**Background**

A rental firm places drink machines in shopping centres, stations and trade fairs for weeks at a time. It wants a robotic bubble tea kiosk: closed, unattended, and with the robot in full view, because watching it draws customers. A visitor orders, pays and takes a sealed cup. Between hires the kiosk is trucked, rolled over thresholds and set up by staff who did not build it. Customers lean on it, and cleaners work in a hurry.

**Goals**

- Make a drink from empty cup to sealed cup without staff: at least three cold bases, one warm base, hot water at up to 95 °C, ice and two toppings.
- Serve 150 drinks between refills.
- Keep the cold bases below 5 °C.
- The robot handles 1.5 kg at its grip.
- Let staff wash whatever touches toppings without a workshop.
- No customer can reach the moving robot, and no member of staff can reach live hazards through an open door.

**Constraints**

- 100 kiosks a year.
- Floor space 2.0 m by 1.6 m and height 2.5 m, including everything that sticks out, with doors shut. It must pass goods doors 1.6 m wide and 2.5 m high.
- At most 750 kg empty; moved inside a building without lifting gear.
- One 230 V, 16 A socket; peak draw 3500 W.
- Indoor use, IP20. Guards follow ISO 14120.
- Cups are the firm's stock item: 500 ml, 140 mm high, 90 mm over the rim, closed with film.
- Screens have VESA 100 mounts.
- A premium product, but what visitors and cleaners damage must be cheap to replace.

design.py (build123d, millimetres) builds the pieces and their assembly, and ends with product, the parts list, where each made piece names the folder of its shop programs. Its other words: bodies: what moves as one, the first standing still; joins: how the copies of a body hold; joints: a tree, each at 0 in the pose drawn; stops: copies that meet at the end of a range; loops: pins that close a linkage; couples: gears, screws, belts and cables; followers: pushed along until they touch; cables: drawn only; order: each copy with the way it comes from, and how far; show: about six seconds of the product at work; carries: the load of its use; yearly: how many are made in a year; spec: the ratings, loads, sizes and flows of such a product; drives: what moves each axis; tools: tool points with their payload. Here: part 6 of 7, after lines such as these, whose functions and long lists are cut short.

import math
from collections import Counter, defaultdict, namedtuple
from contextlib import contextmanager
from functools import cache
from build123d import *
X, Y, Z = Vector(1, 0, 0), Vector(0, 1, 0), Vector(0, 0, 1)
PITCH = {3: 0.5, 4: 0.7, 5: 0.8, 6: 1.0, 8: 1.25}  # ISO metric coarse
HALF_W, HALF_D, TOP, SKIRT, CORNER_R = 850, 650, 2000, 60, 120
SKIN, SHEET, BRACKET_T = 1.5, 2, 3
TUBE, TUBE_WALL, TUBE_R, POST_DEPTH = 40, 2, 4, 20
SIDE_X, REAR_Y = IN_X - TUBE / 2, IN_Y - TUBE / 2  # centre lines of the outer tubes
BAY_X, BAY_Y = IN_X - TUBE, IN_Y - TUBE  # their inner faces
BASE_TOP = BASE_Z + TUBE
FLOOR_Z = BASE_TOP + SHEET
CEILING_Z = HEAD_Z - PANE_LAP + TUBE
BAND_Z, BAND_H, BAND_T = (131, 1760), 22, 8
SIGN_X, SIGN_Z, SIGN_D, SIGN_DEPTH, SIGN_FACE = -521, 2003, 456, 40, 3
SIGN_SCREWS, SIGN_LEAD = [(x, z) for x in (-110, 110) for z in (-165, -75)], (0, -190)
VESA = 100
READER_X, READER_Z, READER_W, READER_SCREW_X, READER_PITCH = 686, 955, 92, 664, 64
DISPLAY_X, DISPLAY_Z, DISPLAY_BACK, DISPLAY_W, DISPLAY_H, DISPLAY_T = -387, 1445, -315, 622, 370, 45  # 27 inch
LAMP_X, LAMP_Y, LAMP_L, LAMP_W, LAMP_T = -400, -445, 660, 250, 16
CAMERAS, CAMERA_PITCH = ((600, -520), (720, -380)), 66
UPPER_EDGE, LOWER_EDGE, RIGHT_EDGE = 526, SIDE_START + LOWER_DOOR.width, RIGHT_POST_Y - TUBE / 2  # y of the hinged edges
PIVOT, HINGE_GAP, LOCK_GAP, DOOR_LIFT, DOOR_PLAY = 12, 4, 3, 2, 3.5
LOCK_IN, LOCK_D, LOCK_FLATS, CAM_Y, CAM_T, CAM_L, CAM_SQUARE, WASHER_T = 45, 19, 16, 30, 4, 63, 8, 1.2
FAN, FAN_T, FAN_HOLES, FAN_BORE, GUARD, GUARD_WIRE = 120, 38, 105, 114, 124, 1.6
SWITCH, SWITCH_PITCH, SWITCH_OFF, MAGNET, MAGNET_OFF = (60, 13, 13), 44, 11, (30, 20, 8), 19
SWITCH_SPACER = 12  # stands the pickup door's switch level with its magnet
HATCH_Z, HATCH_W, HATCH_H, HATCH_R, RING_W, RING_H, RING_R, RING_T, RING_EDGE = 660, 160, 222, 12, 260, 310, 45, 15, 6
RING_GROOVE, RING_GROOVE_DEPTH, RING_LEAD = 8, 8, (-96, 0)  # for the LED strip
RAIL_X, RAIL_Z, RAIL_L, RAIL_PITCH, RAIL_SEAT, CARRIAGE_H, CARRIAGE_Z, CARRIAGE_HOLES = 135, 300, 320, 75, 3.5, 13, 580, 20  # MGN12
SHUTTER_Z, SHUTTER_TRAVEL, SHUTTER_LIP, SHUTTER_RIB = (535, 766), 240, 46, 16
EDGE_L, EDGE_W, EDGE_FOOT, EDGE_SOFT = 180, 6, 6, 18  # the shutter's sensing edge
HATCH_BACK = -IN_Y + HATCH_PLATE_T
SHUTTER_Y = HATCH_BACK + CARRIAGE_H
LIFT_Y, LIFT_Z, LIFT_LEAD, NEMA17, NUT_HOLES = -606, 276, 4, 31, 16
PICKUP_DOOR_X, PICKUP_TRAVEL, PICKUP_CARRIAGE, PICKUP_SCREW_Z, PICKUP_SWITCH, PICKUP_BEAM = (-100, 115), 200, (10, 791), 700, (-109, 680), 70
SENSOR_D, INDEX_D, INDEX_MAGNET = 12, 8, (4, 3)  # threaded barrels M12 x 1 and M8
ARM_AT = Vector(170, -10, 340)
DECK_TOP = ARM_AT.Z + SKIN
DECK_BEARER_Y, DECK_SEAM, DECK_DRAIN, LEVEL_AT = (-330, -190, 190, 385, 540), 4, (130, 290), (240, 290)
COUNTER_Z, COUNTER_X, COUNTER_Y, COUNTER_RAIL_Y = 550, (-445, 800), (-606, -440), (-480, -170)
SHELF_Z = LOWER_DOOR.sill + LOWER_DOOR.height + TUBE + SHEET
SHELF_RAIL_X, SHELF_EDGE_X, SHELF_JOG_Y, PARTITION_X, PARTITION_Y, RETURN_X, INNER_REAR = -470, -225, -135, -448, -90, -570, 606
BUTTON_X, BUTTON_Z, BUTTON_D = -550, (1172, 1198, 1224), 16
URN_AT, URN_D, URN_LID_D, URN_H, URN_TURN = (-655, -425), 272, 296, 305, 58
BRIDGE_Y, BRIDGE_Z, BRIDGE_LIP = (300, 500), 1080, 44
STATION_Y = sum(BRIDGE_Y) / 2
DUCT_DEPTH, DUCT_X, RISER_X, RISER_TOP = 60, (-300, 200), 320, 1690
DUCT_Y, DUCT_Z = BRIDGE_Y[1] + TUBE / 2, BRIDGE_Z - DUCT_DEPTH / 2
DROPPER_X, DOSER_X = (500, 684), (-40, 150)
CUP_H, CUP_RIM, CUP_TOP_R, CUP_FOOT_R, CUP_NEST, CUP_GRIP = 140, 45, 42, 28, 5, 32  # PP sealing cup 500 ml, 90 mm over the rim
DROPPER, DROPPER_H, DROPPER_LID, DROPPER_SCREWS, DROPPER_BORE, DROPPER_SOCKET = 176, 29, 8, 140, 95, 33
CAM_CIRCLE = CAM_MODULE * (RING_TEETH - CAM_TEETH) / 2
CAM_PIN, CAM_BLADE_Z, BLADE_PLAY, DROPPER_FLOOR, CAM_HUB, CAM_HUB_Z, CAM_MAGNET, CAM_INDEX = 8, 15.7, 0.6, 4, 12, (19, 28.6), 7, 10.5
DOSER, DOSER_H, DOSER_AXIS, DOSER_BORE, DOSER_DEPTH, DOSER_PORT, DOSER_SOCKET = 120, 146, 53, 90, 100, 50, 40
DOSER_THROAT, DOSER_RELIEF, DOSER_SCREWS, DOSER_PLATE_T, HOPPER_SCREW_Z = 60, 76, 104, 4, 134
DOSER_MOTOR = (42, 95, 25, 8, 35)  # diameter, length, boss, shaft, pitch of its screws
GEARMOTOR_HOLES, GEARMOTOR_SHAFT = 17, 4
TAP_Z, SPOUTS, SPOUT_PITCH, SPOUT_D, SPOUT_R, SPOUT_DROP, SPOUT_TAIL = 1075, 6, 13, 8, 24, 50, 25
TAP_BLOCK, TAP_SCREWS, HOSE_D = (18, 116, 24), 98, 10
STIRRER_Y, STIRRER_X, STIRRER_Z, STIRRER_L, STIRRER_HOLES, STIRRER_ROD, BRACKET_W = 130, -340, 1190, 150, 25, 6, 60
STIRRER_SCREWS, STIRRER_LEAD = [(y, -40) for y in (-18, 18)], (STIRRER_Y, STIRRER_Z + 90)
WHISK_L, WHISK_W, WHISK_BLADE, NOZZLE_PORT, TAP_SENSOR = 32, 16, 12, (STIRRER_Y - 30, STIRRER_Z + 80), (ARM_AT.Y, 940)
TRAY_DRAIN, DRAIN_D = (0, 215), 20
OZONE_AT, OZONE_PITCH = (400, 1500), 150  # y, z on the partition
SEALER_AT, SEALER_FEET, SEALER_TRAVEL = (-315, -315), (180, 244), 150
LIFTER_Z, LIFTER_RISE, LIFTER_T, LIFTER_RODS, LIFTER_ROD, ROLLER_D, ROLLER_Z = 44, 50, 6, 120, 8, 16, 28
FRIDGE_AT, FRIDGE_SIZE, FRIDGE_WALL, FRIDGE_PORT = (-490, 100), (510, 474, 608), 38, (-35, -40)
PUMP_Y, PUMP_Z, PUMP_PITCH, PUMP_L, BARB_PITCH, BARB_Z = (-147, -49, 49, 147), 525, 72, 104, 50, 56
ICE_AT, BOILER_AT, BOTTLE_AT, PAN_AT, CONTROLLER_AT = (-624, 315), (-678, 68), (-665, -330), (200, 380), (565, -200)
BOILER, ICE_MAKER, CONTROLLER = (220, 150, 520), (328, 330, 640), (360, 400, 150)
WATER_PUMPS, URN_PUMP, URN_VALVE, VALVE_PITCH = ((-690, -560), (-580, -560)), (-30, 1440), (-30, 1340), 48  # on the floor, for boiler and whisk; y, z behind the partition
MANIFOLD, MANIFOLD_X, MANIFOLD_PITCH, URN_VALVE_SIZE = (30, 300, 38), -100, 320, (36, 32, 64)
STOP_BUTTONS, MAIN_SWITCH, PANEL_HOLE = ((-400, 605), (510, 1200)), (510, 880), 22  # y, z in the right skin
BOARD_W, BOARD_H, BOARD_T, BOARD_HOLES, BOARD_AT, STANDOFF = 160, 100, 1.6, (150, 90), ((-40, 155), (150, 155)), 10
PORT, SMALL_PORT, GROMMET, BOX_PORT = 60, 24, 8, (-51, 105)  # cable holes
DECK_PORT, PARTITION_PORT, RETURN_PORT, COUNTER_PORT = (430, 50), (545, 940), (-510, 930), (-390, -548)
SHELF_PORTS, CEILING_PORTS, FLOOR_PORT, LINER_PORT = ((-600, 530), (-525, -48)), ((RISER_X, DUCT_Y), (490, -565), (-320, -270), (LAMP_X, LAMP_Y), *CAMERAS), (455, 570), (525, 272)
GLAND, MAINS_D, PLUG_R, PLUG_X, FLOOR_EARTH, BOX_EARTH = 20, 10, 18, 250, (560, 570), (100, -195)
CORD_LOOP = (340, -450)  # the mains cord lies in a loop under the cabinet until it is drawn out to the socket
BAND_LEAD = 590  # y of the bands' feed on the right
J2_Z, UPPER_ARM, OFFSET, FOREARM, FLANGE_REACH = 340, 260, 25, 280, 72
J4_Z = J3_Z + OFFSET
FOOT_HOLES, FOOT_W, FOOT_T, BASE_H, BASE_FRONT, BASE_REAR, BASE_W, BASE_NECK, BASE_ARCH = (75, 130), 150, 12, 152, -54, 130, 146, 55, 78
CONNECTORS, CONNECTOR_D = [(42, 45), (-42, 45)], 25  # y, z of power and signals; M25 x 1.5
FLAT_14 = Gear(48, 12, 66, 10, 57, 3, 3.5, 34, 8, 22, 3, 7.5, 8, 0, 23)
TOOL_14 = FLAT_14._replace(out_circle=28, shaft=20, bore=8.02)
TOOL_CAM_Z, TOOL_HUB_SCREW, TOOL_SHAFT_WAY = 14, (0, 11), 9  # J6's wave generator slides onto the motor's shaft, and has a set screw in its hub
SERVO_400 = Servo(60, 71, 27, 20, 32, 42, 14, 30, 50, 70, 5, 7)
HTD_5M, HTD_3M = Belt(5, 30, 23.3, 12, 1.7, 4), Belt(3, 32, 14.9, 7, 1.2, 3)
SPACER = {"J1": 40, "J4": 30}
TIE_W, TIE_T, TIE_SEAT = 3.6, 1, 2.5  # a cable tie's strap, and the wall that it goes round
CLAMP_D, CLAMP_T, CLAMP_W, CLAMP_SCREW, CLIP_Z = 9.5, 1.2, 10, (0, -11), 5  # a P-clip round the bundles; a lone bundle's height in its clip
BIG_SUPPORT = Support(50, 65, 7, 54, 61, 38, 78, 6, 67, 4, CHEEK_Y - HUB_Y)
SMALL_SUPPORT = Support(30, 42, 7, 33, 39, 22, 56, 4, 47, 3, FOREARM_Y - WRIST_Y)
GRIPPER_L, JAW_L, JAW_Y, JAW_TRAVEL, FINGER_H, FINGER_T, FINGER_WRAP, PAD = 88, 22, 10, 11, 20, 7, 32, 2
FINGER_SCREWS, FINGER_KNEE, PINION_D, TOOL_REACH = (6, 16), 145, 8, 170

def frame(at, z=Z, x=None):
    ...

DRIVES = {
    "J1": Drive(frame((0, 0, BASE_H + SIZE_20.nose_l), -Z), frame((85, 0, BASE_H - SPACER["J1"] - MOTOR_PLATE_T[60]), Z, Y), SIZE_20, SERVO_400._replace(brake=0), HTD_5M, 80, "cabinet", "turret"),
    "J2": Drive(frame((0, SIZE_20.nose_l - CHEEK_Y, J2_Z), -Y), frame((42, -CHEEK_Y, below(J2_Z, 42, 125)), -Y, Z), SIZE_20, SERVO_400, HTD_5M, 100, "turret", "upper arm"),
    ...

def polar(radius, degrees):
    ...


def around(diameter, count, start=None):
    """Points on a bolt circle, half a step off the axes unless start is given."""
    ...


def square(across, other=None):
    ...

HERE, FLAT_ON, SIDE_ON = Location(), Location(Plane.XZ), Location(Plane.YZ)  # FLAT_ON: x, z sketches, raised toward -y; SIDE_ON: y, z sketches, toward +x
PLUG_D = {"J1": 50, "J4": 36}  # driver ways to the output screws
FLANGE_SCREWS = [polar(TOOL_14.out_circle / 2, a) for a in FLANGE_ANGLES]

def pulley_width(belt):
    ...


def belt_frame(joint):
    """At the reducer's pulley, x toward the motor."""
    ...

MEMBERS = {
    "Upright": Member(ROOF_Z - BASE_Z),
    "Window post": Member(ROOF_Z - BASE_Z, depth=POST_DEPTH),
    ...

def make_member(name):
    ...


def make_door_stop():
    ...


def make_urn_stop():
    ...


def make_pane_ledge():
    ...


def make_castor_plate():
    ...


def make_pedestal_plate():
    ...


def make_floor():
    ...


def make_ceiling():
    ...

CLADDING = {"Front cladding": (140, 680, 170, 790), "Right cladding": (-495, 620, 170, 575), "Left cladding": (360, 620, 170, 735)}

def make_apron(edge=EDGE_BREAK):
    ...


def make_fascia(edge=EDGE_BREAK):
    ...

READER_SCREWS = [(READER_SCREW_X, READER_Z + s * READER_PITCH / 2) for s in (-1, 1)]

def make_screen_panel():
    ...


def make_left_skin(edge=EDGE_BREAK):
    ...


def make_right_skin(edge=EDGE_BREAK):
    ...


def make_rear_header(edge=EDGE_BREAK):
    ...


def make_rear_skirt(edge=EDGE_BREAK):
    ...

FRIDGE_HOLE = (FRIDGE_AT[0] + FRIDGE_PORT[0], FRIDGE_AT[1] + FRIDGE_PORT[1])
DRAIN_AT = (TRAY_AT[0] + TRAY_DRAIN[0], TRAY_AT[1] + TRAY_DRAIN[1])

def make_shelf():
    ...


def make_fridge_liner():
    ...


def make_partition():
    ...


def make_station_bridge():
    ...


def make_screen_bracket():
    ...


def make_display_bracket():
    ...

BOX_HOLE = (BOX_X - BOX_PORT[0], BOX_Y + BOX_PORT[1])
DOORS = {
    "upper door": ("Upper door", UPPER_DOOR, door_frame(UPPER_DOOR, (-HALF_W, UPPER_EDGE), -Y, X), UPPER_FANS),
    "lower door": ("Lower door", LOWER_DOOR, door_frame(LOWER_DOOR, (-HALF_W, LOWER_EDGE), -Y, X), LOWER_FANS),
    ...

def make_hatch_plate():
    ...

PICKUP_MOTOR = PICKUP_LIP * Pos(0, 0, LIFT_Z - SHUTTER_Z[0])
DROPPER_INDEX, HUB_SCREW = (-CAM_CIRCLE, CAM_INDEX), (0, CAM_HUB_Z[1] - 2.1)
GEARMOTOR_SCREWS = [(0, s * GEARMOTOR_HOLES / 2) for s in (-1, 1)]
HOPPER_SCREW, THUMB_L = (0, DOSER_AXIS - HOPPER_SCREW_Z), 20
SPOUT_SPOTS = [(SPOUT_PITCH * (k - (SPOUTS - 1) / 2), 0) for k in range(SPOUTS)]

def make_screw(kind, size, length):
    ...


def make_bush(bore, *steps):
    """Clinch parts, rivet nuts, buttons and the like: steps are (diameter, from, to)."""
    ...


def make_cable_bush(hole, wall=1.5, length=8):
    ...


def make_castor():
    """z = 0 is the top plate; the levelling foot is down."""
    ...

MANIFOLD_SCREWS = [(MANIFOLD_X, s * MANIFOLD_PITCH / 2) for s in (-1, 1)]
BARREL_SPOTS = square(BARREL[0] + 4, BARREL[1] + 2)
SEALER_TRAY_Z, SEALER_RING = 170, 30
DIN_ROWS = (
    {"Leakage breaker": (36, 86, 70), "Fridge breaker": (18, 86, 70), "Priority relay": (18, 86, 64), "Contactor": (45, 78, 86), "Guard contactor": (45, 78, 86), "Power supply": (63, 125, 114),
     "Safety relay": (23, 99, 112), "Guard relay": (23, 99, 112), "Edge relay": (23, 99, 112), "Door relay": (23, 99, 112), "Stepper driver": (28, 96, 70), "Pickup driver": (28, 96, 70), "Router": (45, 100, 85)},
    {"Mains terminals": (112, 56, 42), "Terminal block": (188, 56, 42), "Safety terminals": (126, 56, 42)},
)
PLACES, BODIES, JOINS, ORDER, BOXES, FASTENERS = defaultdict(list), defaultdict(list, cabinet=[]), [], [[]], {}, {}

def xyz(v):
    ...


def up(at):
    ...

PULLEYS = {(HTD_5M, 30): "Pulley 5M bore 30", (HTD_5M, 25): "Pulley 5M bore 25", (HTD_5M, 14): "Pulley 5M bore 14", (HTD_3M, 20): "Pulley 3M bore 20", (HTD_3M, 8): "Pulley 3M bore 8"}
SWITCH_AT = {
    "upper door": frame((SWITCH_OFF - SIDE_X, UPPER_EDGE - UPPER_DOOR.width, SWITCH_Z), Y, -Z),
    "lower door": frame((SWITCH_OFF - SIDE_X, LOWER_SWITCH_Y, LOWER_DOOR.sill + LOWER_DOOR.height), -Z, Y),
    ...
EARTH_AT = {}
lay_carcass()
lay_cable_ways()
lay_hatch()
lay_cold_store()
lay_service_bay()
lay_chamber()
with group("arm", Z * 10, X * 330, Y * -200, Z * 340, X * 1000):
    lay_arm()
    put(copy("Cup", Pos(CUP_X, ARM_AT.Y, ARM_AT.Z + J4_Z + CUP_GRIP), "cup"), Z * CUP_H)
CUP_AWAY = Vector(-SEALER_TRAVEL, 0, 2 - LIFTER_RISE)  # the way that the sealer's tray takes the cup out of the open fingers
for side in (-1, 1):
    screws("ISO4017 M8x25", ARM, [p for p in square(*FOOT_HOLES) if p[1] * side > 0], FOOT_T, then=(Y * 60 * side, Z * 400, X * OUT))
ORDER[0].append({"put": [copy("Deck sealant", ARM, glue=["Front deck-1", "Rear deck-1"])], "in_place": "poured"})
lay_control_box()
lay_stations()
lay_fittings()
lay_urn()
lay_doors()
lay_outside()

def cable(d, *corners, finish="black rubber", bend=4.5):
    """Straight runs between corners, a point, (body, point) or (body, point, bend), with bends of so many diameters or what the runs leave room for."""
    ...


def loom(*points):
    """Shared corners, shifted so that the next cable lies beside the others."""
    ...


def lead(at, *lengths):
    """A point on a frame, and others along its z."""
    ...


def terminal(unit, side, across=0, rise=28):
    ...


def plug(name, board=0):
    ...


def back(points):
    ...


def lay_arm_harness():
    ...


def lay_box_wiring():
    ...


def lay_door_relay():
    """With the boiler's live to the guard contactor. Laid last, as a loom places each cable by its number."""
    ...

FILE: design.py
def lay_looms():
    x, y = BOX_HOLE
    top, bottom = [(x, y + 24, 700), (x, y, 745), (x, y, 870)], [(x, y + 24, 500), (x, y, 410), (x, y, LINER_PORT[1])]
    duct = [*top, (RISER_X, DUCT_Y, 940), (DUCT_X[1] + 50, DUCT_Y, DUCT_Z), (DUCT_X[0] - 50, DUCT_Y, DUCT_Z)]
    bay = [*duct, (-390, *PARTITION_PORT), (-560, *PARTITION_PORT)]
    loft = [*top, (*CEILING_PORTS[0], 970), (*CEILING_PORTS[0], 1830)]
    west = [*bottom, (370, *LINER_PORT), (-330, *LINER_PORT)]
    front = [*bottom, (0, 300, LINER_PORT[1]), (0, -440, LINER_PORT[1])]
    over = [*bay, (-560, 530, 1500)]
    up_from = lambda unit, across=0: terminal(unit, 1, across)
    down_from = lambda unit, across=0: terminal(unit, 1 if unit in DIN_ROWS[1] else -1, across)
    counter = [*front, (-120, COUNTER_PORT[1], 300), (*COUNTER_PORT, 400), (*COUNTER_PORT, 600)]
    switch = Vector(SIDE_X, *MAIN_SWITCH)
    cord = [(PLUG_X, FLOOR_PORT[1]), (CORD_LOOP[0], FLOOR_PORT[1]), CORD_LOOP, (FLOOR_PORT[0], CORD_LOOP[1]), FLOOR_PORT]
    cable(MAINS_D, *((*spot, PLUG_R) for spot in cord), (*FLOOR_PORT, 230), *((u, FLOOR_PORT[1], z) for u, z in ((SIDE_X, 230), (SIDE_X, 480), (780, 580), (780, 700))), switch - Z * 110, switch - Z * 32)
    cable(MAINS_D, switch + Z * 32, switch + Z * 90, (x + 12, y, switch.Z + 90), (x + 12, y, 750), *back(terminal("Leakage breaker", 1, 0, 34)))
    cable(4, *down_from("Mains terminals", 20), *loom(*bottom), (*FLOOR_EARTH, 200), (*FLOOR_EARTH, BASE_TOP + 12), finish="green rubber")
    for d, unit, reach in ((8, "Contactor", 470), (5, "Safety terminals", 520), (5, "Router", 570)):
        cable(d, *down_from(unit), *loom(*bottom), (reach, 120, 220), (reach, CONTROLLER_AT[1] + 200, 220))
    connector, signal = (ARM_AT + Vector(BASE_REAR + 56, *spot) for spot in CONNECTORS)
    cable(10, (670, CONTROLLER_AT[1] + 200, 185), (670, 140, 185), (DECK_PORT[0] + 14, 140, 185), (DECK_PORT[0] + 14, DECK_PORT[1], 260), (DECK_PORT[0] + 14, DECK_PORT[1], signal.Z + 10), (DECK_PORT[0] + 14, signal.Y, signal.Z), signal)
    cable(13, (620, CONTROLLER_AT[1] + 200, 200), (620, 110, 200), (DECK_PORT[0], 110, 200), (*DECK_PORT, 270), (DECK_PORT[0], connector.Y + 10, connector.Z), connector)
    cable(8, *down_from("Fridge breaker"), *loom(*west), (-400, 520, 272), (-400, FRIDGE_AT[1] + FRIDGE_SIZE[1] / 2 + 130, 272))
    for d, unit, shift in ((7, "Guard contactor", 0), (4, "Router", 12)):
        port = (COUNTER_PORT[0] + shift, COUNTER_PORT[1])
        cable(d, *down_from(unit, 12), *loom(*front), (-120, port[1], 300 + shift), (*port, 400 + shift), (*port, 640), (port[0], SEALER_AT[1] - 110, 640))
    cable(6, *down_from("Stepper driver", -8), *loom(*front), (90, -520, 245), (90, LIFT_Y, 245), (21, LIFT_Y, 245))
    cable(6, *down_from("Pickup driver", -8), *loom(*front), (60, -540, 300), (500, -540, 300), (500, -480, 400), (500, -425, 480), (500, -425, 620), *lead(PICKUP_MOTOR, -110, -58))
    edge = Vector(-EDGE_L / 2, SHUTTER_Y + SHEET / 2, SHUTTER_Z[1] + 8)
    cable(3, *down_from("Safety terminals", 40), *loom(*front), (-120, -560, 300), (-260, -580, 470), (-250, edge.Y, 520), (-240, edge.Y, 330), (-175, edge.Y, 330), ("shutter", (-175, edge.Y, edge.Z)), ("shutter", edge), finish="yellow rubber", bend=9)
    sender, receiver = PLACES["Cup sensor"][1:]
    cable(4, *plug("pickup sender"), *loom(*counter), *lead(sender, -90, -38))
    cable(4, *plug("pickup receiver"), *loom(*front), (200, -560, 300), (200, -625, 420), (200, -625, 600), *lead(receiver, -110, -38))
    cable(4, *plug("tap cup"), *loom(*over), (-560, 100, 1480), (-560, 100, 980), *lead(PLACES["Cup sensor"][0], -70, -38))
    cable(4, *plug("waste level"), *loom(*top), (LEVEL_AT[0], 420, 860), *lead(PLACES["Level sensor"][0], 150, 30))
    for at in PLACES["Index sensor"]:
        above, end = lead(at, 55, 30)
        cable(3, *plug("buttons", 1), *loom(*top), (end.X, 570, 960), (end.X + 35, 570, 1090), (end.X + 35, 570, above.Z), above, end)
    for at, way in zip(PLACES["Stop button"], ([*bottom, (700, 420, 250), (SIDE_X, 380, 250), (SIDE_X, -300, 250), (SIDE_X, -300, 520), (770, -330, 580)], [*top, (740, 570, 960), (760, 570, 1150)])):
        cable(4, *up_from("Safety terminals", 20), *loom(*way[:3]), *way[3:], *lead(at, -75, -45), finish="yellow rubber")
    cable(3, *plug("hatch lamp"), *loom(*front), *((RING_LEAD[0], y, z) for y, z in ((-560, 250), (HATCH_BACK + 10, 250), (HATCH_BACK + 10, HATCH_Z), (-HALF_D - 6, HATCH_Z))), bend=3.5)
    cable(4, *plug("lights"), *loom(*bottom), (700, BAND_LEAD, FLOOR_Z + 5), (HALF_W, BAND_LEAD, FLOOR_Z + 5))
    cable(4, *plug("lights"), *loom(*loft), (700, BAND_LEAD, BAND_Z[1]), (HALF_W, BAND_LEAD, BAND_Z[1]))
    sign = (SIGN_X + SIGN_LEAD[0], SIGN_Z + SIGN_LEAD[1])
    cable(4, *plug("lights"), *loom(*loft), (-250, -300, sign[1]), (sign[0], -500, sign[1]), (sign[0], -HALF_D - 20, sign[1]), (sign[0], -HALF_D - 20, SIGN_Z - 100), (sign[0], -HALF_D - SHEET - 6, SIGN_Z - 85))
    cable(4, *plug("lights"), *loom(*loft), (LAMP_X, LAMP_Y, 1830), (LAMP_X, LAMP_Y, CEILING_Z - 3))
    for spot in CAMERAS:
        for unit, shift in (("Terminal block", -3), ("Router", 3)):
            cable(5, *up_from(unit, 10), *loom(*loft), (spot[0] + shift, spot[1], 1830), (spot[0] + shift, spot[1], CEILING_Z - 3))
    down = [(*CEILING_PORTS[1], 1830), (*CEILING_PORTS[1], 1640)]
    display = lambda x, y: [(x, y, 1830), (x, y, 1500), (x + 30, y, 1450), (x + 30, DISPLAY_BACK, 1450)]
    cable(6, *up_from("Terminal block", -20), *loom(*loft), *display(CEILING_PORTS[2][0] - 4, CEILING_PORTS[2][1]))
    video = CEILING_PORTS[1][0] - 20
    cable(6, (video, -BAY_Y, 1480), *((video, CEILING_PORTS[1][1], z) for z in (1480, 1830)), *display(CEILING_PORTS[2][0] + 4, CEILING_PORTS[2][1]))
    for unit in ("Terminal block", "Router"):
        corner = loom((*CEILING_PORTS[1], 1440))[0]
        cable(6, *up_from(unit, 4), *loom(*loft, *down), corner, (corner.X, -BAY_Y, corner.Z))
    to_reader = lambda x: [(x, -585, 1150), (x, -585, READER_Z), (x, -HALF_D, READER_Z)]
    cable(5, *up_from("Terminal block", 16), *loom(*loft, *down), (READER_SCREW_X + 3, -585, 1400), *to_reader(READER_SCREW_X + 3)[1:])
    cable(4, (600, -BAY_Y, 1180), (600, -585, 1180), *to_reader(READER_SCREW_X - 3))
    for name, start, way, last in (("rear left door", up_from, top, [(33, 590, 960), (-27, 590, 1300)]), ("rear right door", up_from, top, [(87, 590, 960), (27, 590, 1300)]),
                                   ("upper door", up_from, over, [(-790, 500, 1560), (-790, -300, 1560), (-790, -310, 1340), (-817, -361, 1340)]), ("shutter", down_from, front, [(190, -540, 400), (190, -575, 500)]),
                                   ("pickup door", down_from, counter, [(-170, -474, 600)]), ("right door", up_from, loft[:-1], [(*CEILING_PORTS[0], 1720), (780, 300, 1720), (790, -300, 1700)]),
                                   ("lower door", down_from, west, [(-760, 540, 272), (-802, 500, 766), (-802, -240, 766), (-802, -300, 738)])):
        cable(4, *start("Safety terminals", -8), *loom(*way), *last, *lead(SWITCH_AT[name] * frame((SWITCH[0] / 2, 0, SWITCH[2] / 2), X), 30, 0), finish="yellow rubber")
    for k, (dropper, doser) in enumerate(zip(DROPPER_X, DOSER_X), 1):
        end = Vector(dropper + CAM_CIRCLE, STATION_Y, BRIDGE_Z + DROPPER_H + DROPPER_LID + 62)
        cable(4, *plug(f"dropper {k}"), *loom(*top), (end.X, 530, 960), (end.X, 530, end.Z + 30), end + Z * 30, end)
        end = Vector(doser, STATION_Y + DOSER / 2 + DOSER_PLATE_T + DOSER_MOTOR[1], BRIDGE_Z + DOSER_AXIS)
        cable(4, *plug(f"doser {k}"), *loom(*top), (doser + 60, end.Y + 25, 940), (doser, end.Y + 25, 990), end + Y * 25, end)
    cable(4, *plug("ozone"), *loom(*duct), (-400, 560, 1120), (-400, 560, OZONE_AT[1]), (-420, OZONE_AT[0] + 110, OZONE_AT[1]), (-420, OZONE_AT[0] + OZONE_PITCH / 2 - 10, OZONE_AT[1]))
    for d, unit, shift in ((8, "Guard contactor", 0), (4, "Router", 20)):
        cable(d, *up_from(unit, 10), *loom(*bay), (-640 - shift, 545, 940), (-640 - shift, ICE_AT[1] + ICE_MAKER[1] / 2, 940))
        cable(d, *up_from(unit), *loom(*over), *((BOILER_AT[0] + shift, BOILER_AT[1] + 40, z) for z in (1500, SHELF_Z + BOILER[2])))
    cable(4, *plug("stirrer"), *loom(*over), (-520, STIRRER_Y, 1480), (-520, *STIRRER_LEAD), (STIRRER_X, *STIRRER_LEAD), (STIRRER_X, STIRRER_Y, STIRRER_Z + BRACKET_T + 60))
    for z in BUTTON_Z:
        cable(3, *plug("buttons"), *loom(*over), (BUTTON_X, 30, 1480), (BUTTON_X, 30, z), (BUTTON_X, PARTITION_Y + 24, z))
    for k, y in enumerate(PUMP_Y):
        end, hole = Vector(PUMP_WALL - PUMP_L, FRIDGE_AT[1] + y, FLOOR_Z + PUMP_Z), Vector(FRIDGE_HOLE) + Vector(polar(17, 90 * k))
        cable(4, *plug(f"pump {k + 1}"), *loom(*over), hole + Z * 1480, hole + Z * (end.Z + 20), end - X * 50, end)
    hole = Vector(FRIDGE_HOLE) + Vector(polar(19, 225))
    cable(4, *plug("rinse valves"), *loom(*over), hole + Z * 1480, hole + Z * VALVE_Z, (VALVE_FACES[1], hole.Y, VALVE_Z))
    for name, (y, z), reach in (("pump 5", URN_PUMP, PUMP_L), ("urn valve", URN_VALVE, URN_VALVE_SIZE[2])):
        cable(4, *plug(name), *loom(*over), (-600, y, 1490), (-600, y, z), (PARTITION_X - SHEET - reach, y, z))
    for name, (x, y) in zip(("pump 6", "rinse pump"), WATER_PUMPS):
        cable(4, *plug(name), *loom(*front), (-120, -540, 290), (-500, -540, 290), (x, y, 290), (x, y, FLOOR_Z + PUMP_L))
    for body, edge, way in (("upper door", UPPER_EDGE, [*bay, (-740, 545, 1000)]), ("lower door", LOWER_EDGE, [*west, (-740, 500, 272)])):
        for y, z in DOORS[body][3]:
            start = up_from("Terminal block", -4) if "upper" in body else down_from("Terminal block", -4)
            cable(4, *start, *loom(*way), (-780, edge + 10, z - 60), (body, (-825, edge - 70, z)), (body, (-825, y + FAN / 2, z)))
    stud = (*FLOOR_EARTH, BASE_TOP + 12)
    for body, way in (("upper door", [*up_from("Mains terminals", 20), *loom(*bay), (-798, 560, 980)]), ("lower door", [*down_from("Mains terminals", 20), *loom(*west), (-798, 500, 272)]),
                      ("rear left door", [stud, (*FLOOR_EARTH, 175), (400, 598, 294), (-640, 598, 294)]), ("rear right door", [stud, (*FLOOR_EARTH, 175), (660, 580, 175)]),
                      ("right door", [*up_from("Mains terminals", 30), *loom(*top), (785, 500, 850), (785, 330, 850)])):
        tip, above = lead(EARTH_AT[body], 12, 60)
        aside = Y * (50 if body == "lower door" else 0)  # out of the refrigerator door's way
        cable(4, *way, above + up(DOORS[body][2]) * 40 + Z * 30 + aside, (body, above), (body, tip), finish="green rubber")


PUMP_WALL = FRIDGE_AT[0] + FRIDGE_SIZE[0] / 2 - FRIDGE_WALL
VALVE_FACES, VALVE_Z = [FRIDGE_AT[0] + MANIFOLD_X + s * MANIFOLD[0] / 2 for s in (-1, 1)], FLOOR_Z + FRIDGE_SIZE[2] - FRIDGE_WALL - 28


def lay_hoses():
    """Silicone hose 10 x 7, the drain 20 x 16. A three-way valve ahead of each drink pump gives it the drink or fresh water: the lines are
    flushed into the drip tray when the kiosk falls idle, and the urn is shut off between doses. An ear clamp holds each end"""
    hose = lambda *corners: cable(HOSE_D, *corners, finish="white rubber", bend=3.5)
    spouts = [Vector(PARTITION_X - SPOUT_TAIL, ARM_AT.Y + y, TAP_Z) for y, _ in SPOUT_SPOTS]
    to_spout = lambda k, z=1000: (Vector(-535, spouts[k].Y, z), Vector(-535, spouts[k].Y, TAP_Z), spouts[k])
    for k, (y, (u, v)) in enumerate(zip(PUMP_Y, sorted(BARREL_SPOTS, key=lambda p: p[1]))):
        inlet, outlet = (Vector(PUMP_WALL - BARB_Z, FRIDGE_AT[1] + y + s * BARB_PITCH / 2, FLOOR_Z + PUMP_Z) for s in (-1, 1))
        neck, hole = Vector(FRIDGE_AT[0] + u - 55, FRIDGE_AT[1] + v, VALVE_Z), Vector(FRIDGE_HOLE) + Vector(polar(9, 90 * k + 45))
        port = Vector(VALVE_FACES[1], neck.Y + math.copysign(24, u), VALVE_Z)
        hose(Vector(neck.X, neck.Y, FLOOR_Z + FRIDGE_WALL + 6), neck, (VALVE_FACES[u > 0], neck.Y, VALVE_Z))
        hose(port, port + X * 60, inlet - X * 75, inlet)
        hose(outlet, outlet - X * 90, hole + Z * inlet.Z, hole + Z * 900, *to_spout(k + 1))
    from_bottle = lambda k: [Vector(*BOTTLE_AT, z) + Vector(polar(14, 72 * k)) for z in (FLOOR_Z + 6, 690)]
    to_bay = lambda k: [Vector(SHELF_PORTS[1][0], y, z) + Vector(polar(12, 90 * k)) for y, z in ((-200, 752), (SHELF_PORTS[1][1], 752), (SHELF_PORTS[1][1], 850))]
    hole = Vector(FRIDGE_HOLE) + Vector(polar(18, 315))
    hose(*from_bottle(0), (-580, -200, 755), (-580, -20, 755), hole + Z * 755, hole + Z * VALVE_Z, (VALVE_FACES[1], hole.Y - 10, VALVE_Z))
    boiler, ice = BOILER_AT[0] + BOILER[0] / 2, ICE_AT[1] - ICE_MAKER[1] / 2
    hose(*from_bottle(1), *to_bay(2), (-590, -30, 1000), (-590, -30, 1370), (-620, 60, 1370), (-620, ice, 1370))
    nozzle = lead(PLACES["Rinse nozzle"][0], NOZZLE_PORT[1] - STIRRER_Z - BRACKET_T, 20)
    ends = ([(-500, 0, 885), (-500, 110, 885), (boiler, 110, 885)], [(-500, 100, 1020), (-500, *NOZZLE_PORT), (-425, *NOZZLE_PORT), *nozzle])
    for k, ((x, y), end) in enumerate(zip(WATER_PUMPS, ends)):
        inlet, outlet = (Vector(x + s * BARB_PITCH / 2, y, FLOOR_Z + BARB_Z) for s in (-1, 1))
        hose(*from_bottle(k + 3), (inlet.X, y, 690), inlet)
        hose(outlet, (outlet.X, y, 730), *to_bay(k), *end)
    valve, (inlet, outlet) = Vector(-496, *URN_VALVE), (Vector(PARTITION_X - SHEET - BARB_Z, URN_PUMP[0] + s * BARB_PITCH / 2, URN_PUMP[1]) for s in (1, -1))
    foot, head = (valve + Z * s * URN_VALVE_SIZE[0] / 2 for s in (-1, 1))
    cock = [Vector(*URN_AT, SHELF_Z + 52) + Vector(polar(URN_D / 2 + out, 60)) for out in (0, 60)]  # a quick coupling that shuts itself
    hose(*cock, (RETURN_PORT[0], -160, RETURN_PORT[1]), (RETURN_PORT[0], -56, RETURN_PORT[1]), (RETURN_PORT[0], -56, 1150), foot - Y * 8 - Z * 60, foot - Y * 8)
    hose(*from_bottle(2), *to_bay(3), (-490, -66, 1000), (-490, -66, 1120), foot + Y * 8 - Z * 60, foot + Y * 8)
    hose(head, head + Z * 32, (-580, 30, head.Z + 32), inlet - X * 110, inlet)
    hose(outlet, outlet - X * 70, (-576, outlet.Y, 1160), *to_spout(0, 1130))
    hose(Vector(boiler, spouts[-1].Y, TAP_Z), spouts[-1])
    to_pan = lambda y: [(-420, y, 300), (PAN_AT[0] - 130, y - 8, 262), (PAN_AT[0], y - 45, 215)]
    hose((SHELF_PORTS[0][0], ICE_AT[1] + ICE_MAKER[1] / 2, 830), (*SHELF_PORTS[0], 825), (*SHELF_PORTS[0], 330), *to_pan(LINER_PORT[0] + 14))
    cable(DRAIN_D, (*DRAIN_AT, SHELF_Z - 28), (*DRAIN_AT, 520), (-420, LINER_PORT[0], 440), *to_pan(LINER_PORT[0] - 2), finish="grey rubber")
    cable(DRAIN_D, (*DECK_DRAIN, DECK_TOP - 30), (*DECK_DRAIN, 248), finish="grey rubber")


lay_arm_harness()
lay_box_wiring()
lay_looms()
lay_hoses()
lay_door_relay()


# ---------------------------------------------------------------- Pieces

BLACK, SILVER, STEEL, STAINLESS = "#15171b paint", "#aaa69c paint", "steel DC01", "stainless steel 304"


def made(material, finish, *names, **more):
    return {name: {"folder": name.lower().replace(" ", "_"), "material": material, "finish": finish, **more} for name in names}


def bought(name, finish, material, grams, *threads, **more):
    return {"bought": name, "finish": finish, "material": material, "grams": grams, **({"threads": [t for some in threads for t in some]} if threads else {}), **more}


def thread(size, spots, z0, z1, at=HERE, male=False, pitch=None):
    return [{"male": male, "d": size, "pitch": pitch or PITCH[size], "from": xyz((at * Pos(x, y, z0)).position), "to": xyz((at * Pos(x, y, z1)).position)} for x, y in spots]


MIDDLE = [(0, 0)]


def drive_pieces(joint, watts, servo_grams, size, gear_grams):
    drive = DRIVES[joint]
    g, s = drive.gear, drive.servo
    motor = f"AC servo motor 230 V {watts} W, {s.frame} mm frame, {0.318 * watts / 100:.2f} N m, 17-bit batteryless multi-turn absolute encoder" + (f", 24 V brake {1.3 if s.frame == 60 else 0.32} N m" if s.brake else "") + f" ({joint})"
    reducer = f"strain wave reducer {size}-{drive.ratio}, ratio {drive.ratio}:1, with crossed roller bearing" + " and input shaft on two ball bearings" * bool(drive.belt) + f" ({joint})"
    back = g.nose_l + g.flange_l
    pieces = {
        f"{joint} servo stator": bought(motor, "black paint", "steel", round(0.7 * servo_grams)),
        f"{joint} servo rotor": bought(motor, "steel", "steel", round(0.22 * servo_grams)),
        f"{joint} servo encoder": bought(motor, "dark red plastic", "PBT", round(0.08 * servo_grams)),
        f"{joint} reducer housing": bought(reducer, "steel", "steel", round(0.68 * gear_grams), *([thread(s.screw, around(s.circle, 4), back, back - 8)] if g is TOOL_14 else [])),
        f"{joint} flexspline": bought(reducer, "blackened steel", "steel", round(0.16 * gear_grams), thread(g.out_screw, FLANGE_SCREWS if g is TOOL_14 else around(g.out_circle, 8), 0, g.ring - 0.8)),
        f"{joint} wave generator": bought(reducer, "steel", "steel", round(0.16 * gear_grams), *([thread(3, [TOOL_HUB_SCREW], g.shaft / 2, g.bore / 2 - 0.5, SIDE_ON)] if g is TOOL_14 else [])),
    }
    if g is FLAT_14:
        pieces[f"{joint} input bearing"] = bought(reducer, "steel", "steel", 2)
    if s.brake:
        pieces[f"{joint} servo brake"] = bought(motor, "dark grey paint", "steel", 380 if s.frame == 60 else 180)
    if drive.belt:
        length = round(2 * belt_frame(joint)[1] + drive.belt.pitch * drive.belt.teeth)
        pieces[f"{joint} belt"] = bought(f"toothed belt HTD {length}-{drive.belt.pitch}M, {drive.belt.width} mm wide", "black rubber", "rubber", length // 20)
    return pieces


URN, LOCK, LIFT = "insulated stainless tea urn 12 l", "cam lock, double-D barrel 19 x 16, 40 mm grip, with key detent", "NEMA 17 closed-loop stepper with encoder, lead screw Tr8x4 and nut, 24 V 1.5 A"
GRIPPER, SEALER, FRIDGE = "electric parallel gripper with servo motor, rack and pinion, 24 V 12 W, 22 mm stroke, with encoder", "automatic cup sealer 230 V 400 W with thermostat and thermal fuse, 90 mm ring and 50 mm cup lifter", "refrigerator 230 V 120 W, 2 to 4 C"
GEARMOTOR, WHISK, GUIDE = "DC gear motor 25 mm, 24 V 6 W, 30 rpm, 0.8 N m, with encoder", "brushless DC motor 36 mm, 24 V 15 W, 3000 rpm, with driver and encoder", "profile rail MGN12 with carriage MGN12H"
SCREEN, DISPLAY, READER = "touch computer 21.5 inch, 24 V 40 W", "display 27 inch, 24 V 35 W", "payment reader and code scanner, 24 V 5 W"
DRUM_MOTOR = "DC planetary gear motor 42 mm, 24 V 12 W, 20 rpm, 3 N m, with encoder and cross pin"
PIECES = {
    **made("mild steel S235", BLACK, *MEMBERS, "Door stop", "Urn stop", "Pane ledge", "Castor plate", "Pedestal plate", "Hatch plate", "Hinge plate"),
    **made(STEEL, BLACK, "Floor", "Roof", "Apron", "Fascia", "Screen panel", "Left skin", "Right skin", "Rear header", "Rear skirt", "Shelf", "Fridge liner", "Partition", "Station bridge", "Screen bracket", "Display bracket"),
    **made(STEEL, BLACK, "Upper door", "Lower door", "Rear door", "Right door", "Control box", "Control box lid"),
    **made(STEEL, "#b9b2b0 paint", "Ceiling"),
    **made(STEEL, "zinc steel", "Lift bracket"),
    **made("mild steel S235", "zinc steel", "Lock cam", "Door stay"),
    **made(STAINLESS, "stainless steel", "Front deck", "Rear deck", "Counter", "Glazing strip", "Shutter", "Pickup side", "Pickup wall", "Pickup door", "Doser plate", "Spout", "Stirrer bracket", "Stirrer rod", "Stirrer disc", "Ice chute"),
    **made("PP", "white plastic", "Drip tray"),
    **made("aluminium 5052-H32", "#e8ecf4 paint", "Sign back", "Sign rim"),
    **made("aluminium 5052-H32", BLACK, *CLADDING),
    **made("acrylic", "#c77df0 plastic", "Sign face"),
    **made("acrylic", "#10f5b4 plastic", "Hatch ring", "Hatch liner"),
    **made("acrylic", "clear", "Corner pane", "Cup tube", "Hopper"),
    **made("aluminium A356", SILVER, "Arm base", "Turret", "Upper arm", "Elbow", "Forearm"),
    **made("aluminium 6061-T6", SILVER, "J1 plate", "J4 plate", "Wrist"),
    **made("aluminium 6061-T6", "aluminium", "Base motor plate", "Large motor plate", "Small motor plate", "Large trunnion", "Small trunnion", "J1 cable sleeve", "J4 cable sleeve", "Gripper adapter", "Finger"),
    **made(STAINLESS, "stainless steel", "Tool flange"),
    **made("PA12", SILVER, "Turret belt cover", "Turret cable cover", "Upper arm belt cover", "Upper arm cable cover", "Forearm belt cover", "Forearm cable cover", "Elbow cover"),
    **made("acetal (POM)", "black plastic", "Dropper housing", "Dropper lid"),
    **made("PA12", "white plastic", "Dropper cam", "Dropper drive cam", "Dropper ring"),
    **made("acetal (POM)", "white plastic", "Doser body", "Doser drum", "Tap block", "Pickup guide"),
    **made("silicone", "white rubber", "Doser seal"),
    **made("FR4", "green plastic", "Station board"),
    **made("PA12", "white plastic", "J1 cable drum", "J1 cable guard", "J4 cable drum", "J4 cable guard"),
    **{piece: {"bought": label, **({"finish": "blackened steel"} if label == "ISO7380 M4x16" else {})} for piece, (label, *_) in FASTENERS.items()},
    "Lock nut M4": {"bought": "ISO10511 M4"},
    "Nut M5": {"bought": "ISO4032 M5"},
    "Earth stud": {"bought": "STUD M5x12"},
    "Clinch nut": {"bought": "CLINCH M5"},
    "Standoff": {"bought": f"STANDOFF M3x{STANDOFF}"},
    "Dowel": {"bought": "ISO2338 5x10"},
    "Tool dowel": {"bought": "ISO2338 5x18"},
    "Stay stud": {"bought": "STUD M5x12"},
    "Lock nut M5": {"bought": "ISO7040 M5"},
    "Index magnet": {"bought": "MAGNET 4x3"},
    "Thumb screw": bought("knurled thumb screw DIN 653 M5x20", "stainless steel", STAINLESS, 12, thread(5, MIDDLE, 0, -THUMB_L, male=True)),
    **drive_pieces("J1", 400, 1200, "SHG-20", 1200),
    **drive_pieces("J2", 400, 1200, "SHG-20", 1200),
    **drive_pieces("J3", 200, 850, "SHG-17", 820),
    **drive_pieces("J4", 100, 450, "SHG-14", 600),
    **drive_pieces("J5", 50, 320, "CSD-14", 320),
    **drive_pieces("J6", 50, 320, "CSD-14", 290),
    **{name: bought(f"timing pulley HTD {b.pitch}M, {b.teeth} teeth, bore {bore}, {'two' if bore <= SERVO_400.shaft else 'no'} flanges", "aluminium", "aluminium", 55 if b is HTD_5M else 15, thread(b.screw, [(0, pulley_width(b) / 2)], b.radius, bore / 2, SIDE_ON)) for (b, bore), name in PULLEYS.items()},
    **{f"Bearing {size} {ring} ring": bought(f"sealed ball bearing {size}-2RS", "steel", "steel", grams) for size, grams in (("6810", 26), ("6806", 13)) for ring in ("outer", "inner")},
    **{f"Spacer {n}": bought(f"hexagon spacer M4x{n}, male and female", "zinc steel", "steel", n // 3, thread(4, MIDDLE, 0, -4.5, male=True), thread(4, MIDDLE, n, n - 10)) for n in (*SPACER.values(), SWITCH_SPACER)},
    **{f"Plug {d}": bought(f"blanking plug {d} mm", "light grey plastic", "rubber EPDM", 3) for d in PLUG_D.values()},
    **{piece: bought(f"{kind}, keyed, with its plug", "nickel", "brass", 150, thread(CONNECTOR_D, MIDDLE, 0, -9, male=True, pitch=1.5))
       for piece, kind in (("Arm connector", "power connector M25, 26 poles of 5 A"), ("Signal connector", "signal connector M25, 35 poles"))},
    "Servo plug": bought("crimp plug, 12 poles, keyed and latching", "white plastic", "PA6", 2),
    "Cable clip": bought("self-adhesive cable clip 4 mm", "black plastic", "PA6", 1),
    "Harness clamp": bought(f"P-clip {CLAMP_D} mm for M4", "black plastic", "PA6", 1),
    **{f"{joint} cable tie": bought(f"cable tie {length} x {TIE_W}, heat stabilised", "black plastic", "PA6", 1) for joint, length in (("J1", 140), ("J4", 100))},
    "Gripper body": bought(GRIPPER, "dark grey paint", "aluminium", 300),
    "Gripper rotor": bought(GRIPPER, "steel", "steel", 60),
    "Gripper jaw": bought(GRIPPER, "steel", "steel", 25, thread(4, [(0, GRIPPER_L + s) for s in FINGER_SCREWS], -JAW_Y, 0, FLAT_ON)),
    "Finger pad": bought("self-adhesive silicone grip pad", "black rubber", "silicone", 2),
    "Cup": bought("sealing cup 500 ml, 90 mm over the rim", "#d9b48a plastic", "PP", 12, prop=True),
    "Cup stack": bought("stack of cups 500 ml", "clear", "PP", 430, prop=True),
    "Castor": bought("levelling castor GD-60F, 250 kg", "light grey paint", "aluminium", 650),
    "Rivet nut": bought("rivet nut M6", "zinc steel", "steel", 4, thread(6, MIDDLE, DOOR_LIFT, -14)),
    "Pivot screw": bought("shoulder screw 8x12 M6", "stainless steel", STAINLESS, 11, thread(6, MIDDLE, 0, -9.5, male=True)),
    "Lock barrel": bought(LOCK, "chrome", "zinc", 40, thread(LOCK_D, MIDDLE, 0, 18, male=True, pitch=1)),
    "Lock plug": bought(LOCK, "chrome", "zinc", 25, thread(5, MIDDLE, PIVOT + CAM_Y + CAM_T - 0.2, PIVOT + CAM_Y - 9)),
    "Cam washer": bought("large washer ISO 7093 M5", "zinc steel", "steel", 1),
    "Lock nut": bought("panel nut M19x1", "zinc steel", "steel", 4, thread(LOCK_D, MIDDLE, 0, 4, pitch=1)),
    "Fan": bought("fan 120 x 38, 24 V 4 W", "black plastic", "PBT", 230, thread(4, square(FAN_HOLES), 0, 12), thread(4, square(FAN_HOLES), FAN_T, FAN_T - 12)),
    "Finger guard": bought("wire finger guard 120", "chrome", "steel", 40),
    "Fan guard": bought("fan guard 120 with filter mat", "#0c0c0e plastic", "ABS", 50),
    "Front pane": bought("toughened glass 5 mm, 1021 x 898", "clear", "glass", 11460),
    "Right pane": bought("toughened glass 5 mm, 751 x 1002", "clear", "glass", 9410),
    **{f"{side} pane bead": bought("structural glazing silicone, bead 10 x 4", "black rubber", "silicone", 180) for side in ("Front", "Right")},
    "Sign bead": bought("neutral cure silicone adhesive for acrylic", "white rubber", "silicone", 35),
    "Setting block": bought("glazing setting block 80 x 10 x 3, self-adhesive", "black rubber", "rubber EPDM", 3),
    "Deck sealant": bought("food grade silicone sealant", "light grey rubber", "silicone", 12),
    "Glazing tape": bought("acrylic foam glazing tape 12 x 1", "black rubber", "foam", 8),
    "Light band": bought("LED neon strip, blue, 24 V 30 W", "#129cff plastic", "silicone", 650),
    "Sign lamp": bought("LED ring lamp, 24 V 12 W", "white plastic", "PC", 120),

    "Hatch lamp": bought("LED strip, green, 24 V 4 W", "#10f5b4 plastic", "PET", 15),
    "Ceiling lamp": bought("LED ceiling lamp, 24 V 24 W", "#fff0d0 plastic", "PC", 900),
    "Camera": bought("dome camera, 24 V 3 W", "white plastic", "ABS", 150),
    "Order screen": bought(SCREEN, "dark grey paint", "steel", 4200, thread(4, square(VESA), -SKIN - TUBE, 10 - SKIN - TUBE)),
    "Order screen glass": bought(SCREEN, "#c3c9b8 plastic", "glass", 600),
    "Display": bought(DISPLAY, "black plastic", "ABS", 3600, thread(4, square(VESA), 15 - DISPLAY_T, 25 - DISPLAY_T)),
    "Display glass": bought(DISPLAY, "#5d5480 plastic", "glass", 700),
    "Payment reader": bought(READER, "#262c3c plastic", "ABS", 300, thread(4, [(x - READER_X, z - READER_Z) for x, z in READER_SCREWS], 0, 10, FLAT_ON)),
    "Reader window": bought(READER, "white plastic", "PC", 10),
    "Urn": bought(URN, "chrome", STAINLESS, 2600),
    "Urn foot": bought(URN, "#b8402f plastic", "PP", 200),
    "Urn lid": bought(URN, "#e0503c plastic", "PP", 700),
    "Refrigerator": bought(FRIDGE, "stainless steel", "stainless steel 430", 34000, thread(4, [(y + s * PUMP_PITCH / 2, PUMP_Z) for y in PUMP_Y for s in (-1, 1)], FRIDGE_SIZE[0] / 2 - FRIDGE_WALL, FRIDGE_SIZE[0] / 2 - FRIDGE_WALL + 10, SIDE_ON),
                           thread(4, MANIFOLD_SCREWS, FRIDGE_SIZE[2] - FRIDGE_WALL, FRIDGE_SIZE[2] - FRIDGE_WALL + 10)),
    "Refrigerator door": bought("refrigerator door with magnet gasket", "stainless steel", "stainless steel 430", 4000),
    "Tea barrel": bought("food canister 17 l", "white plastic", "HDPE", 800),
    "Water bottle": bought("water bottle 19 l", "#8fc3e8 plastic", "PET", 750),
    "Waste pan": bought("waste water pan 10 l", "stainless steel", STAINLESS, 1100),
    "Drain fitting": bought("push-in drain fitting 20 mm", "white plastic", "silicone", 5),
    "Pump": bought("diaphragm pump 24 V 12 W, food grade", "white plastic", "PP", 280),
    "Rinse valves": bought("manifold of four three-way solenoid valves, 24 V 16 W, food grade", "white plastic", "PP", 420),
    "Urn valve": bought("three-way solenoid valve 24 V 4 W, food grade, shut to the urn without power", "white plastic", "PPSU", 100),
    "Rinse nozzle": bought("full cone spray nozzle 20 degrees, bulkhead M12", "stainless steel", STAINLESS, 18, thread(SENSOR_D, MIDDLE, 0, -14, male=True, pitch=1)),
    "Cup sensor": bought("photoelectric sensor M12, 24 V, NPN", "nickel", "brass", 25, thread(SENSOR_D, MIDDLE, 0, -38, male=True, pitch=1)),
    "Level sensor": bought("ultrasonic level switch M12, 24 V, NPN, 20 to 200 mm, with sealing washer", "nickel", "brass", 25, thread(SENSOR_D, MIDDLE, 0, -14, male=True, pitch=1)),
    "Index sensor": bought("reed sensor M8 with lock nut", "black plastic", "PA6", 5, thread(INDEX_D, MIDDLE, 0, -6, male=True)),
    "Panel nut M12": bought("panel nut M12x1", "stainless steel", STAINLESS, 4, thread(SENSOR_D, MIDDLE, 0, 4, pitch=1)),
    "Safety edge": bought("miniature safety sensing edge with clip foot, 8k2", "grey rubber", "rubber EPDM", 20),
    "Ice maker": bought("ice maker and dispenser 230 V 400 W, with suction pump for bottled water", "stainless steel", STAINLESS, 32000),
    "Ice spout": bought("push-in outlet spout for the ice dispenser", "white rubber", "silicone", 18),
    "Boiler": bought("water boiler 230 V 1500 W in a double-walled case with 20 mm of foam, with thermostat and thermal fuse", "stainless steel", STAINLESS, 7500),
    "Hose sleeve": bought("silicone foam sleeve 14 x 10, 90 mm long", "white rubber", "silicone", 3),
    "Ozone generator": bought("ozone generator 24 V 10 W", "dark grey paint", "steel", 450),
    "Cup sealer": bought(SEALER, "#1b1d21 paint", "steel", 24000),
    "Sealer tray": bought(SEALER, "aluminium", "aluminium", 900),
    "Sealer lifter": bought(SEALER, "aluminium", "aluminium", 180),
    "Arm controller": bought("six-axis servo controller 230 V 1200 W with safe stop 1, safe torque off and dynamic brakes", "light grey paint", "steel", 9000),
    "Profile rail": bought(GUIDE, "steel", "stainless steel 420", 210),
    "Carriage": bought(GUIDE, "steel", "stainless steel 420", 54, thread(3, [(x, CARRIAGE_Z + z) for x, z in square(CARRIAGE_HOLES)], CARRIAGE_H, CARRIAGE_H - 3.5)),
    "Lift motor": bought(LIFT, "black paint", "steel", 380, thread(3, square(NEMA17), 0, -4.5)),
    "Lift screw": bought(LIFT, "steel", STAINLESS, 150),
    "Lift nut": bought(LIFT, "brass", "brass", 15, thread(3, around(NUT_HOLES, 2, 0), 0, -4)),
    "Gearmotor": bought(GEARMOTOR, "zinc steel", "steel", 95, thread(3, GEARMOTOR_SCREWS, 0, 6)),
    "Gearmotor shaft": bought(GEARMOTOR, "steel", "steel", 5),
    "Cam hub": bought("hexagon hub 12 mm for a 4 mm D-shaft", "zinc steel", "steel", 9, thread(3, [HUB_SCREW], CAM_HUB / 2, GEARMOTOR_SHAFT / 2 - 0.5, SIDE_ON)),
    "Doser motor": bought(DRUM_MOTOR, "zinc steel", "steel", 520, thread(3, around(DOSER_MOTOR[4], 2, 90), 0, 6)),
    "Doser motor shaft": bought(DRUM_MOTOR, "steel", STAINLESS, 18),
    "Stirrer motor": bought(WHISK, "zinc steel", "steel", 200, thread(3, around(STIRRER_HOLES, 2, 90), 0, 6)),
    "Stirrer motor shaft": bought(WHISK, "steel", "steel", 8),
    "Coupling": bought("rigid shaft coupling 5 to 6 mm", "stainless steel", STAINLESS, 32, thread(4, [(0, -6), (0, -18)], 8, 2.5, SIDE_ON)),
    "Hopper lid": bought("jar lid 84 mm with knob", "white plastic", "silicone", 50),
    "Push button": bought("push button 16 mm, 24 V", "chrome", STAINLESS, 18, thread(BUTTON_D, MIDDLE, 0, -24, male=True, pitch=1)),
    "Lamp button": bought("lit push button 16 mm, green, 24 V", "#2fd060 plastic", "PC", 10, thread(BUTTON_D, MIDDLE, 0, -24, male=True, pitch=1)),
    "Button nut": bought("panel nut M16x1", "zinc steel", "steel", 3, thread(BUTTON_D, MIDDLE, 0, 3, pitch=1)),
    "Stop button": bought("emergency stop button 22 mm, two channels", "red plastic", "PA6", 60, thread(22, MIDDLE, 0, -45, male=True, pitch=1)),
    "Stop button nut": bought("panel nut M22x1", "black plastic", "PA6", 3, thread(22, MIDDLE, 0, 5, pitch=1)),
    "Main switch": bought("main switch 230 V 25 A, two poles, with terminal shrouds", "dark grey plastic", "PA6", 110, thread(PANEL_HOLE, MIDDLE, 0, 14, pitch=1)),
    "Main switch handle": bought("lockable rotary handle 22 mm", "red plastic", "PA6", 50, thread(PANEL_HOLE, MIDDLE, 0, -14, male=True, pitch=1)),
    "Door switch": bought("safety door switch 24 V, two channels", "red plastic", "PBT", 14),
    "Switch magnet": bought("coded magnet for the safety switch, self-adhesive, 8 mm range", "red plastic", "PBT", 12),
    "Cable bush": bought("cable grommet 60 mm, press-in", "black rubber", "rubber EPDM", 6),
    **{f"Cable bush {d}": bought(f"cable grommet {d} mm, press-in", "black rubber", "rubber EPDM", 2) for d in (SMALL_PORT, BIG_SUPPORT.way, SMALL_SUPPORT.way)},
    "Grommet": bought("cable grommet 8 mm, press-in", "black rubber", "rubber EPDM", 1),
    "Cable gland": bought("cable gland M20 with strain relief clamp", "black plastic", "PA6", 10, thread(GLAND, MIDDLE, 0, -9, male=True, pitch=1.5)),
    "Gland nut": bought("lock nut M20x1.5", "black plastic", "PA6", 2, thread(GLAND, MIDDLE, 0, 6, pitch=1.5)),
    "Mains plug": bought("mains plug 230 V 16 A with earth", "black plastic", "PVC", 45),
    "DIN rail": bought("top hat rail 35 x 7.5", "zinc steel", "steel", 110),
    "Leakage breaker": bought("leakage breaker with fuse, 230 V 16 A 30 mA", "white plastic", "PA6", 200),
    "Fridge breaker": bought("leakage breaker with fuse, 230 V 6 A 30 mA", "white plastic", "PA6", 120),
    "Priority relay": bought("load shedding current relay 230 V 16 A, adjustable, set to 7 A", "white plastic", "PA6", 90),
    **dict.fromkeys(("Contactor", "Guard contactor"), bought("contactor 18 A, four poles, coil 24 V", "dark grey plastic", "PA6", 350)),
    **dict.fromkeys(("Safety relay", "Guard relay", "Door relay"), bought("safety relay 24 V, two channels, with instant and 0.5 s delayed contacts", "yellow plastic", "PA6", 180)),
    "Edge relay": bought("safety relay 24 V for a sensing edge of 8k2", "yellow plastic", "PA6", 150),
    "Power supply": bought("power supply 230 V to 24 V 20 A", "aluminium", "aluminium", 1100),
    **dict.fromkeys(("Stepper driver", "Pickup driver"), bought("closed-loop stepper driver 24 V 2 A, RS485", "black plastic", "ABS", 150)),
    "Router": bought("4G router 24 V 4 W, five Ethernet ports and RS485", "dark grey plastic", "ABS", 200),
    "Mains terminals": bought("terminal block 230 V, 18 ways: live, neutral and earth", "grey plastic", "PA6", 200),
    "Terminal block": bought("terminal block 24 V, 36 ways, half of them fuse terminals", "grey plastic", "PA6", 340),
    "Safety terminals": bought("terminal block, 24 ways on two levels", "yellow plastic", "PA6", 240),
}


def level(x, y, z, heading=None):
    """The arm's angles that hold the cup upright with its grip at a point; heading 0 is -x, 90 is -y."""
    atan, acos = lambda a, b: math.degrees(math.atan2(a, b)), lambda c: math.degrees(math.acos(c))
    heading = atan(ARM_AT.Y - y, ARM_AT.X - x) if heading is None else heading
    wrist = Vector(x, y, z - J2_Z) - ARM_AT + Vector(polar(FLANGE_REACH + TOOL_REACH, heading))
    j1, far, fore = atan(-wrist.Y, -wrist.X), wrist.length, math.hypot(FOREARM, OFFSET)
    j2 = atan(math.hypot(wrist.X, wrist.Y), wrist.Z) - acos((UPPER_ARM**2 + far**2 - fore**2) / (2 * UPPER_ARM * far))
    j3 = atan(FOREARM, -OFFSET) - acos((UPPER_ARM**2 + fore**2 - far**2) / (2 * UPPER_ARM * fore))
    (yaw_cos, yaw_sin), (dip_cos, dip_sin) = polar(1, heading - j1), polar(1, j2 + j3)
    wrist_angles = (atan(-yaw_sin, yaw_cos * dip_sin), -acos(yaw_cos * dip_cos), atan(yaw_sin * dip_cos, dip_sin)) if abs(yaw_sin) > 0.01 else (0, -j2 - j3, 0)
    return {joint: round(angle, 2) + 0.0 for joint, angle in zip(DRIVES, (j1, j2, j3, *wrist_angles))}


def carry(start, end, count):
    """A straight way between two grips (x, y, z, heading), in steps so short that the cup stays upright."""
    return [{"move": level(*(a + (b - a) * k / count for a, b in zip(start, end))), "seconds": 0.05, "steady": True} for k in range(1, count + 1)]


FILL_Z, SEAL_AT, SERVE_Y = ARM_AT.Z + J4_Z, (SEALER_AT[0] + SEALER_RING + SEALER_TRAVEL, SEALER_AT[1]), -548
SERVE_Z = COUNTER_Z + CUP_H - CUP_GRIP + 1
SEAL_Z = SERVE_Z + LIFTER_Z + LIFTER_RISE - 0.5
CARRY_Z = SEAL_Z + 110
SHOW = [
    {"light": True, "seconds": 0.2},  # the tap fills the cup
    {"move": level(STIRRER_X, STIRRER_Y, FILL_Z), "seconds": 0.4},
    {"move": level(STIRRER_X, STIRRER_Y, FILL_Z + 130), "seconds": 0.3},
    {"move": {"stirrer": 1080}, "seconds": 0.4, "steady": True},
    {"move": level(STIRRER_X, STIRRER_Y, FILL_Z), "seconds": 0.3},
    {"move": level(DOSER_X[0], STATION_Y, FILL_Z), "seconds": 0.4},
    {"move": {"doser 1": 360}, "seconds": 0.3, "steady": True},
    {"move": {**level(-170, 20, FILL_Z), "sealer tray": SEALER_TRAVEL}, "seconds": 0.5},
    {"move": level(-80, -255, FILL_Z), "seconds": 0.4},
    {"move": level(*SEAL_AT, CARRY_Z), "seconds": 0.2},
    *carry((*SEAL_AT, CARRY_Z, 45), (*SEAL_AT, CARRY_Z, 0), 6),
    {"move": level(*SEAL_AT, SEAL_Z, 0), "seconds": 0.3},
    {"move": {"right jaw": JAW_TRAVEL}, "seconds": 0.2},
    {"move": {"sealer tray": 0, "cup": CUP_AWAY.length}, "seconds": 0.5},
    {"move": {"sealer tray": SEALER_TRAVEL, "cup": 0}, "seconds": 0.5},
    {"move": {"right jaw": 0}, "seconds": 0.2},
    {"move": level(*SEAL_AT, CARRY_Z, 0), "seconds": 0.3},
    *carry((*SEAL_AT, CARRY_Z, 0), (0, -370, CARRY_Z, 90), 9),
    {"move": {**level(0, -390, SERVE_Z + 30, 90), "sealer tray": 0, "pickup door": PICKUP_TRAVEL}, "seconds": 0.3},
    {"move": level(0, SERVE_Y, SERVE_Z + 30, 90), "seconds": 0.3},
    {"move": level(0, SERVE_Y, SERVE_Z, 90), "seconds": 0.2},
    {"move": {"right jaw": JAW_TRAVEL}, "seconds": 0.2},
    *({"move": {**level(0, SERVE_Y - CUP_AWAY.X * k / 6, SERVE_Z - CUP_AWAY.Z * k / 6, 90), "cup": CUP_AWAY.length * k / 6}, "seconds": 0.08, "steady": True} for k in range(1, 7)),
    {"move": {"pickup door": 0}, "seconds": 0.4},
    {"move": {"shutter": SHUTTER_TRAVEL}, "seconds": 0.7},
]

if __name__ == "__main__":
    assembly = Compound(children=[
        *[place * make_member("Side rail") for place in PLACES["Side rail"]],  # Side rail
        *[place * make_member("Cross rail") for place in PLACES["Cross rail"]],  # Cross rail
        *[place * make_member("Upright") for place in PLACES["Upright"]],  # Upright
        *[place * make_member("Rear door rail") for place in PLACES["Rear door rail"]],  # Rear door rail
        *[place * make_member("Stub") for place in PLACES["Stub"]],  # Stub
        *[place * make_member("Front rail") for place in PLACES["Front rail"]],  # Front rail
        PLACES["Window post"][0] * make_member("Window post"),  # Window post-1
        *[place * make_castor_plate() for place in PLACES["Castor plate"]],  # Castor plate
        *[place * make_member("Pedestal leg") for place in PLACES["Pedestal leg"]],  # Pedestal leg
        PLACES["Floor"][0] * make_floor(),  # Floor-1
        PLACES["Pedestal plate"][0] * make_pedestal_plate(),  # Pedestal plate-1
        *[place * make_member("Deck leg") for place in PLACES["Deck leg"]],  # Deck leg
        *[place * make_member("Deck rail") for place in PLACES["Deck rail"]],  # Deck rail
        PLACES["Left seam bearer"][0] * make_member("Left seam bearer"),  # Left seam bearer-1
        PLACES["Right seam bearer"][0] * make_member("Right seam bearer"),  # Right seam bearer-1
        *[place * make_member("Deck bearer") for place in PLACES["Deck bearer"]],  # Deck bearer
        *[place * make_member("Controller plinth") for place in PLACES["Controller plinth"]],  # Controller plinth
        *[place * make_member("Counter leg") for place in PLACES["Counter leg"]],  # Counter leg
        PLACES["Counter rail"][0] * make_member("Counter rail"),  # Counter rail-1
        PLACES["Sealer rail"][0] * make_member("Sealer rail"),  # Sealer rail-1
        *[place * make_member("Lower door rail") for place in PLACES["Lower door rail"]],  # Lower door rail
        *[place * make_member("Right door rail") for place in PLACES["Right door rail"]],  # Right door rail
        PLACES["Right post"][0] * make_member("Right post"),  # Right post-1
        PLACES["Rear post"][0] * make_member("Rear post"),  # Rear post-1
        PLACES["Rear shelf rail"][0] * make_member("Rear shelf rail"),  # Rear shelf rail-1
        *[place * make_member("Shelf leg") for place in PLACES["Shelf leg"]],  # Shelf leg
        PLACES["Shelf rail"][0] * make_member("Shelf rail"),  # Shelf rail-1
        PLACES["Fridge liner"][0] * make_fridge_liner(),  # Fridge liner-1
        PLACES["Shelf"][0] * make_shelf(),  # Shelf-1
        PLACES["Mullion"][0] * make_member("Mullion"),  # Mullion-1
        *[place * make_member("Upper door rail") for place in PLACES["Upper door rail"]],  # Upper door rail
        PLACES["Door jamb"][0] * make_member("Door jamb"),  # Door jamb-1
        PLACES["Partition"][0] * make_partition(),  # Partition-1
        PLACES["Bridge bearer"][0] * make_member("Bridge bearer"),  # Bridge bearer-1
        PLACES["Station bridge"][0] * make_station_bridge(),  # Station bridge-1
        PLACES["Cable duct"][0] * make_member("Cable duct"),  # Cable duct-1
        PLACES["Cable riser"][0] * make_member("Cable riser"),  # Cable riser-1
        PLACES["Screen bracket"][0] * make_screen_bracket(),  # Screen bracket-1
        PLACES["Ceiling"][0] * make_ceiling(),  # Ceiling-1
        PLACES["Display post"][0] * make_member("Display post"),  # Display post-1
        PLACES["Display bracket"][0] * make_display_bracket(),  # Display bracket-1
        PLACES["Front roof rail"][0] * make_member("Front roof rail"),  # Front roof rail-1
        *[place * make_member("Roof rail") for place in PLACES["Roof rail"]],  # Roof rail
        *[place * make_door_stop() for place in PLACES["Door stop"]],  # Door stop
        *[place * make_urn_stop() for place in PLACES["Urn stop"]],  # Urn stop
        PLACES["Apron"][0] * make_apron(),  # Apron-1
        *[place * make_pane_ledge() for place in PLACES["Pane ledge"]],  # Pane ledge
        PLACES["Fascia"][0] * make_fascia(),  # Fascia-1
        PLACES["Screen panel"][0] * make_screen_panel(),  # Screen panel-1
        PLACES["Hatch plate"][0] * make_hatch_plate(),  # Hatch plate-1
        PLACES["Left skin"][0] * make_left_skin(),  # Left skin-1
        PLACES["Right skin"][0] * make_right_skin(),  # Right skin-1
        PLACES["Rear header"][0] * make_rear_header(),  # Rear header-1
        PLACES["Rear skirt"][0] * make_rear_skirt(),  # Rear skirt-1
        *[place * make_bush(5, (6.4, -0.9, 0), (8.7, 0, 2)) for place in PLACES["Clinch nut"]],  # Clinch nut
        *[place * make_castor() for place in PLACES["Castor"]],  # Castor
        *[place * make_screw("ISO4762", 8, 12) for place in PLACES["Cap screw M8x12 with thread lock"]],  # Cap screw M8x12 with thread lock
        *[place * make_cable_bush(PORT, 2.5) for place in PLACES["Cable bush"]],  # Cable bush
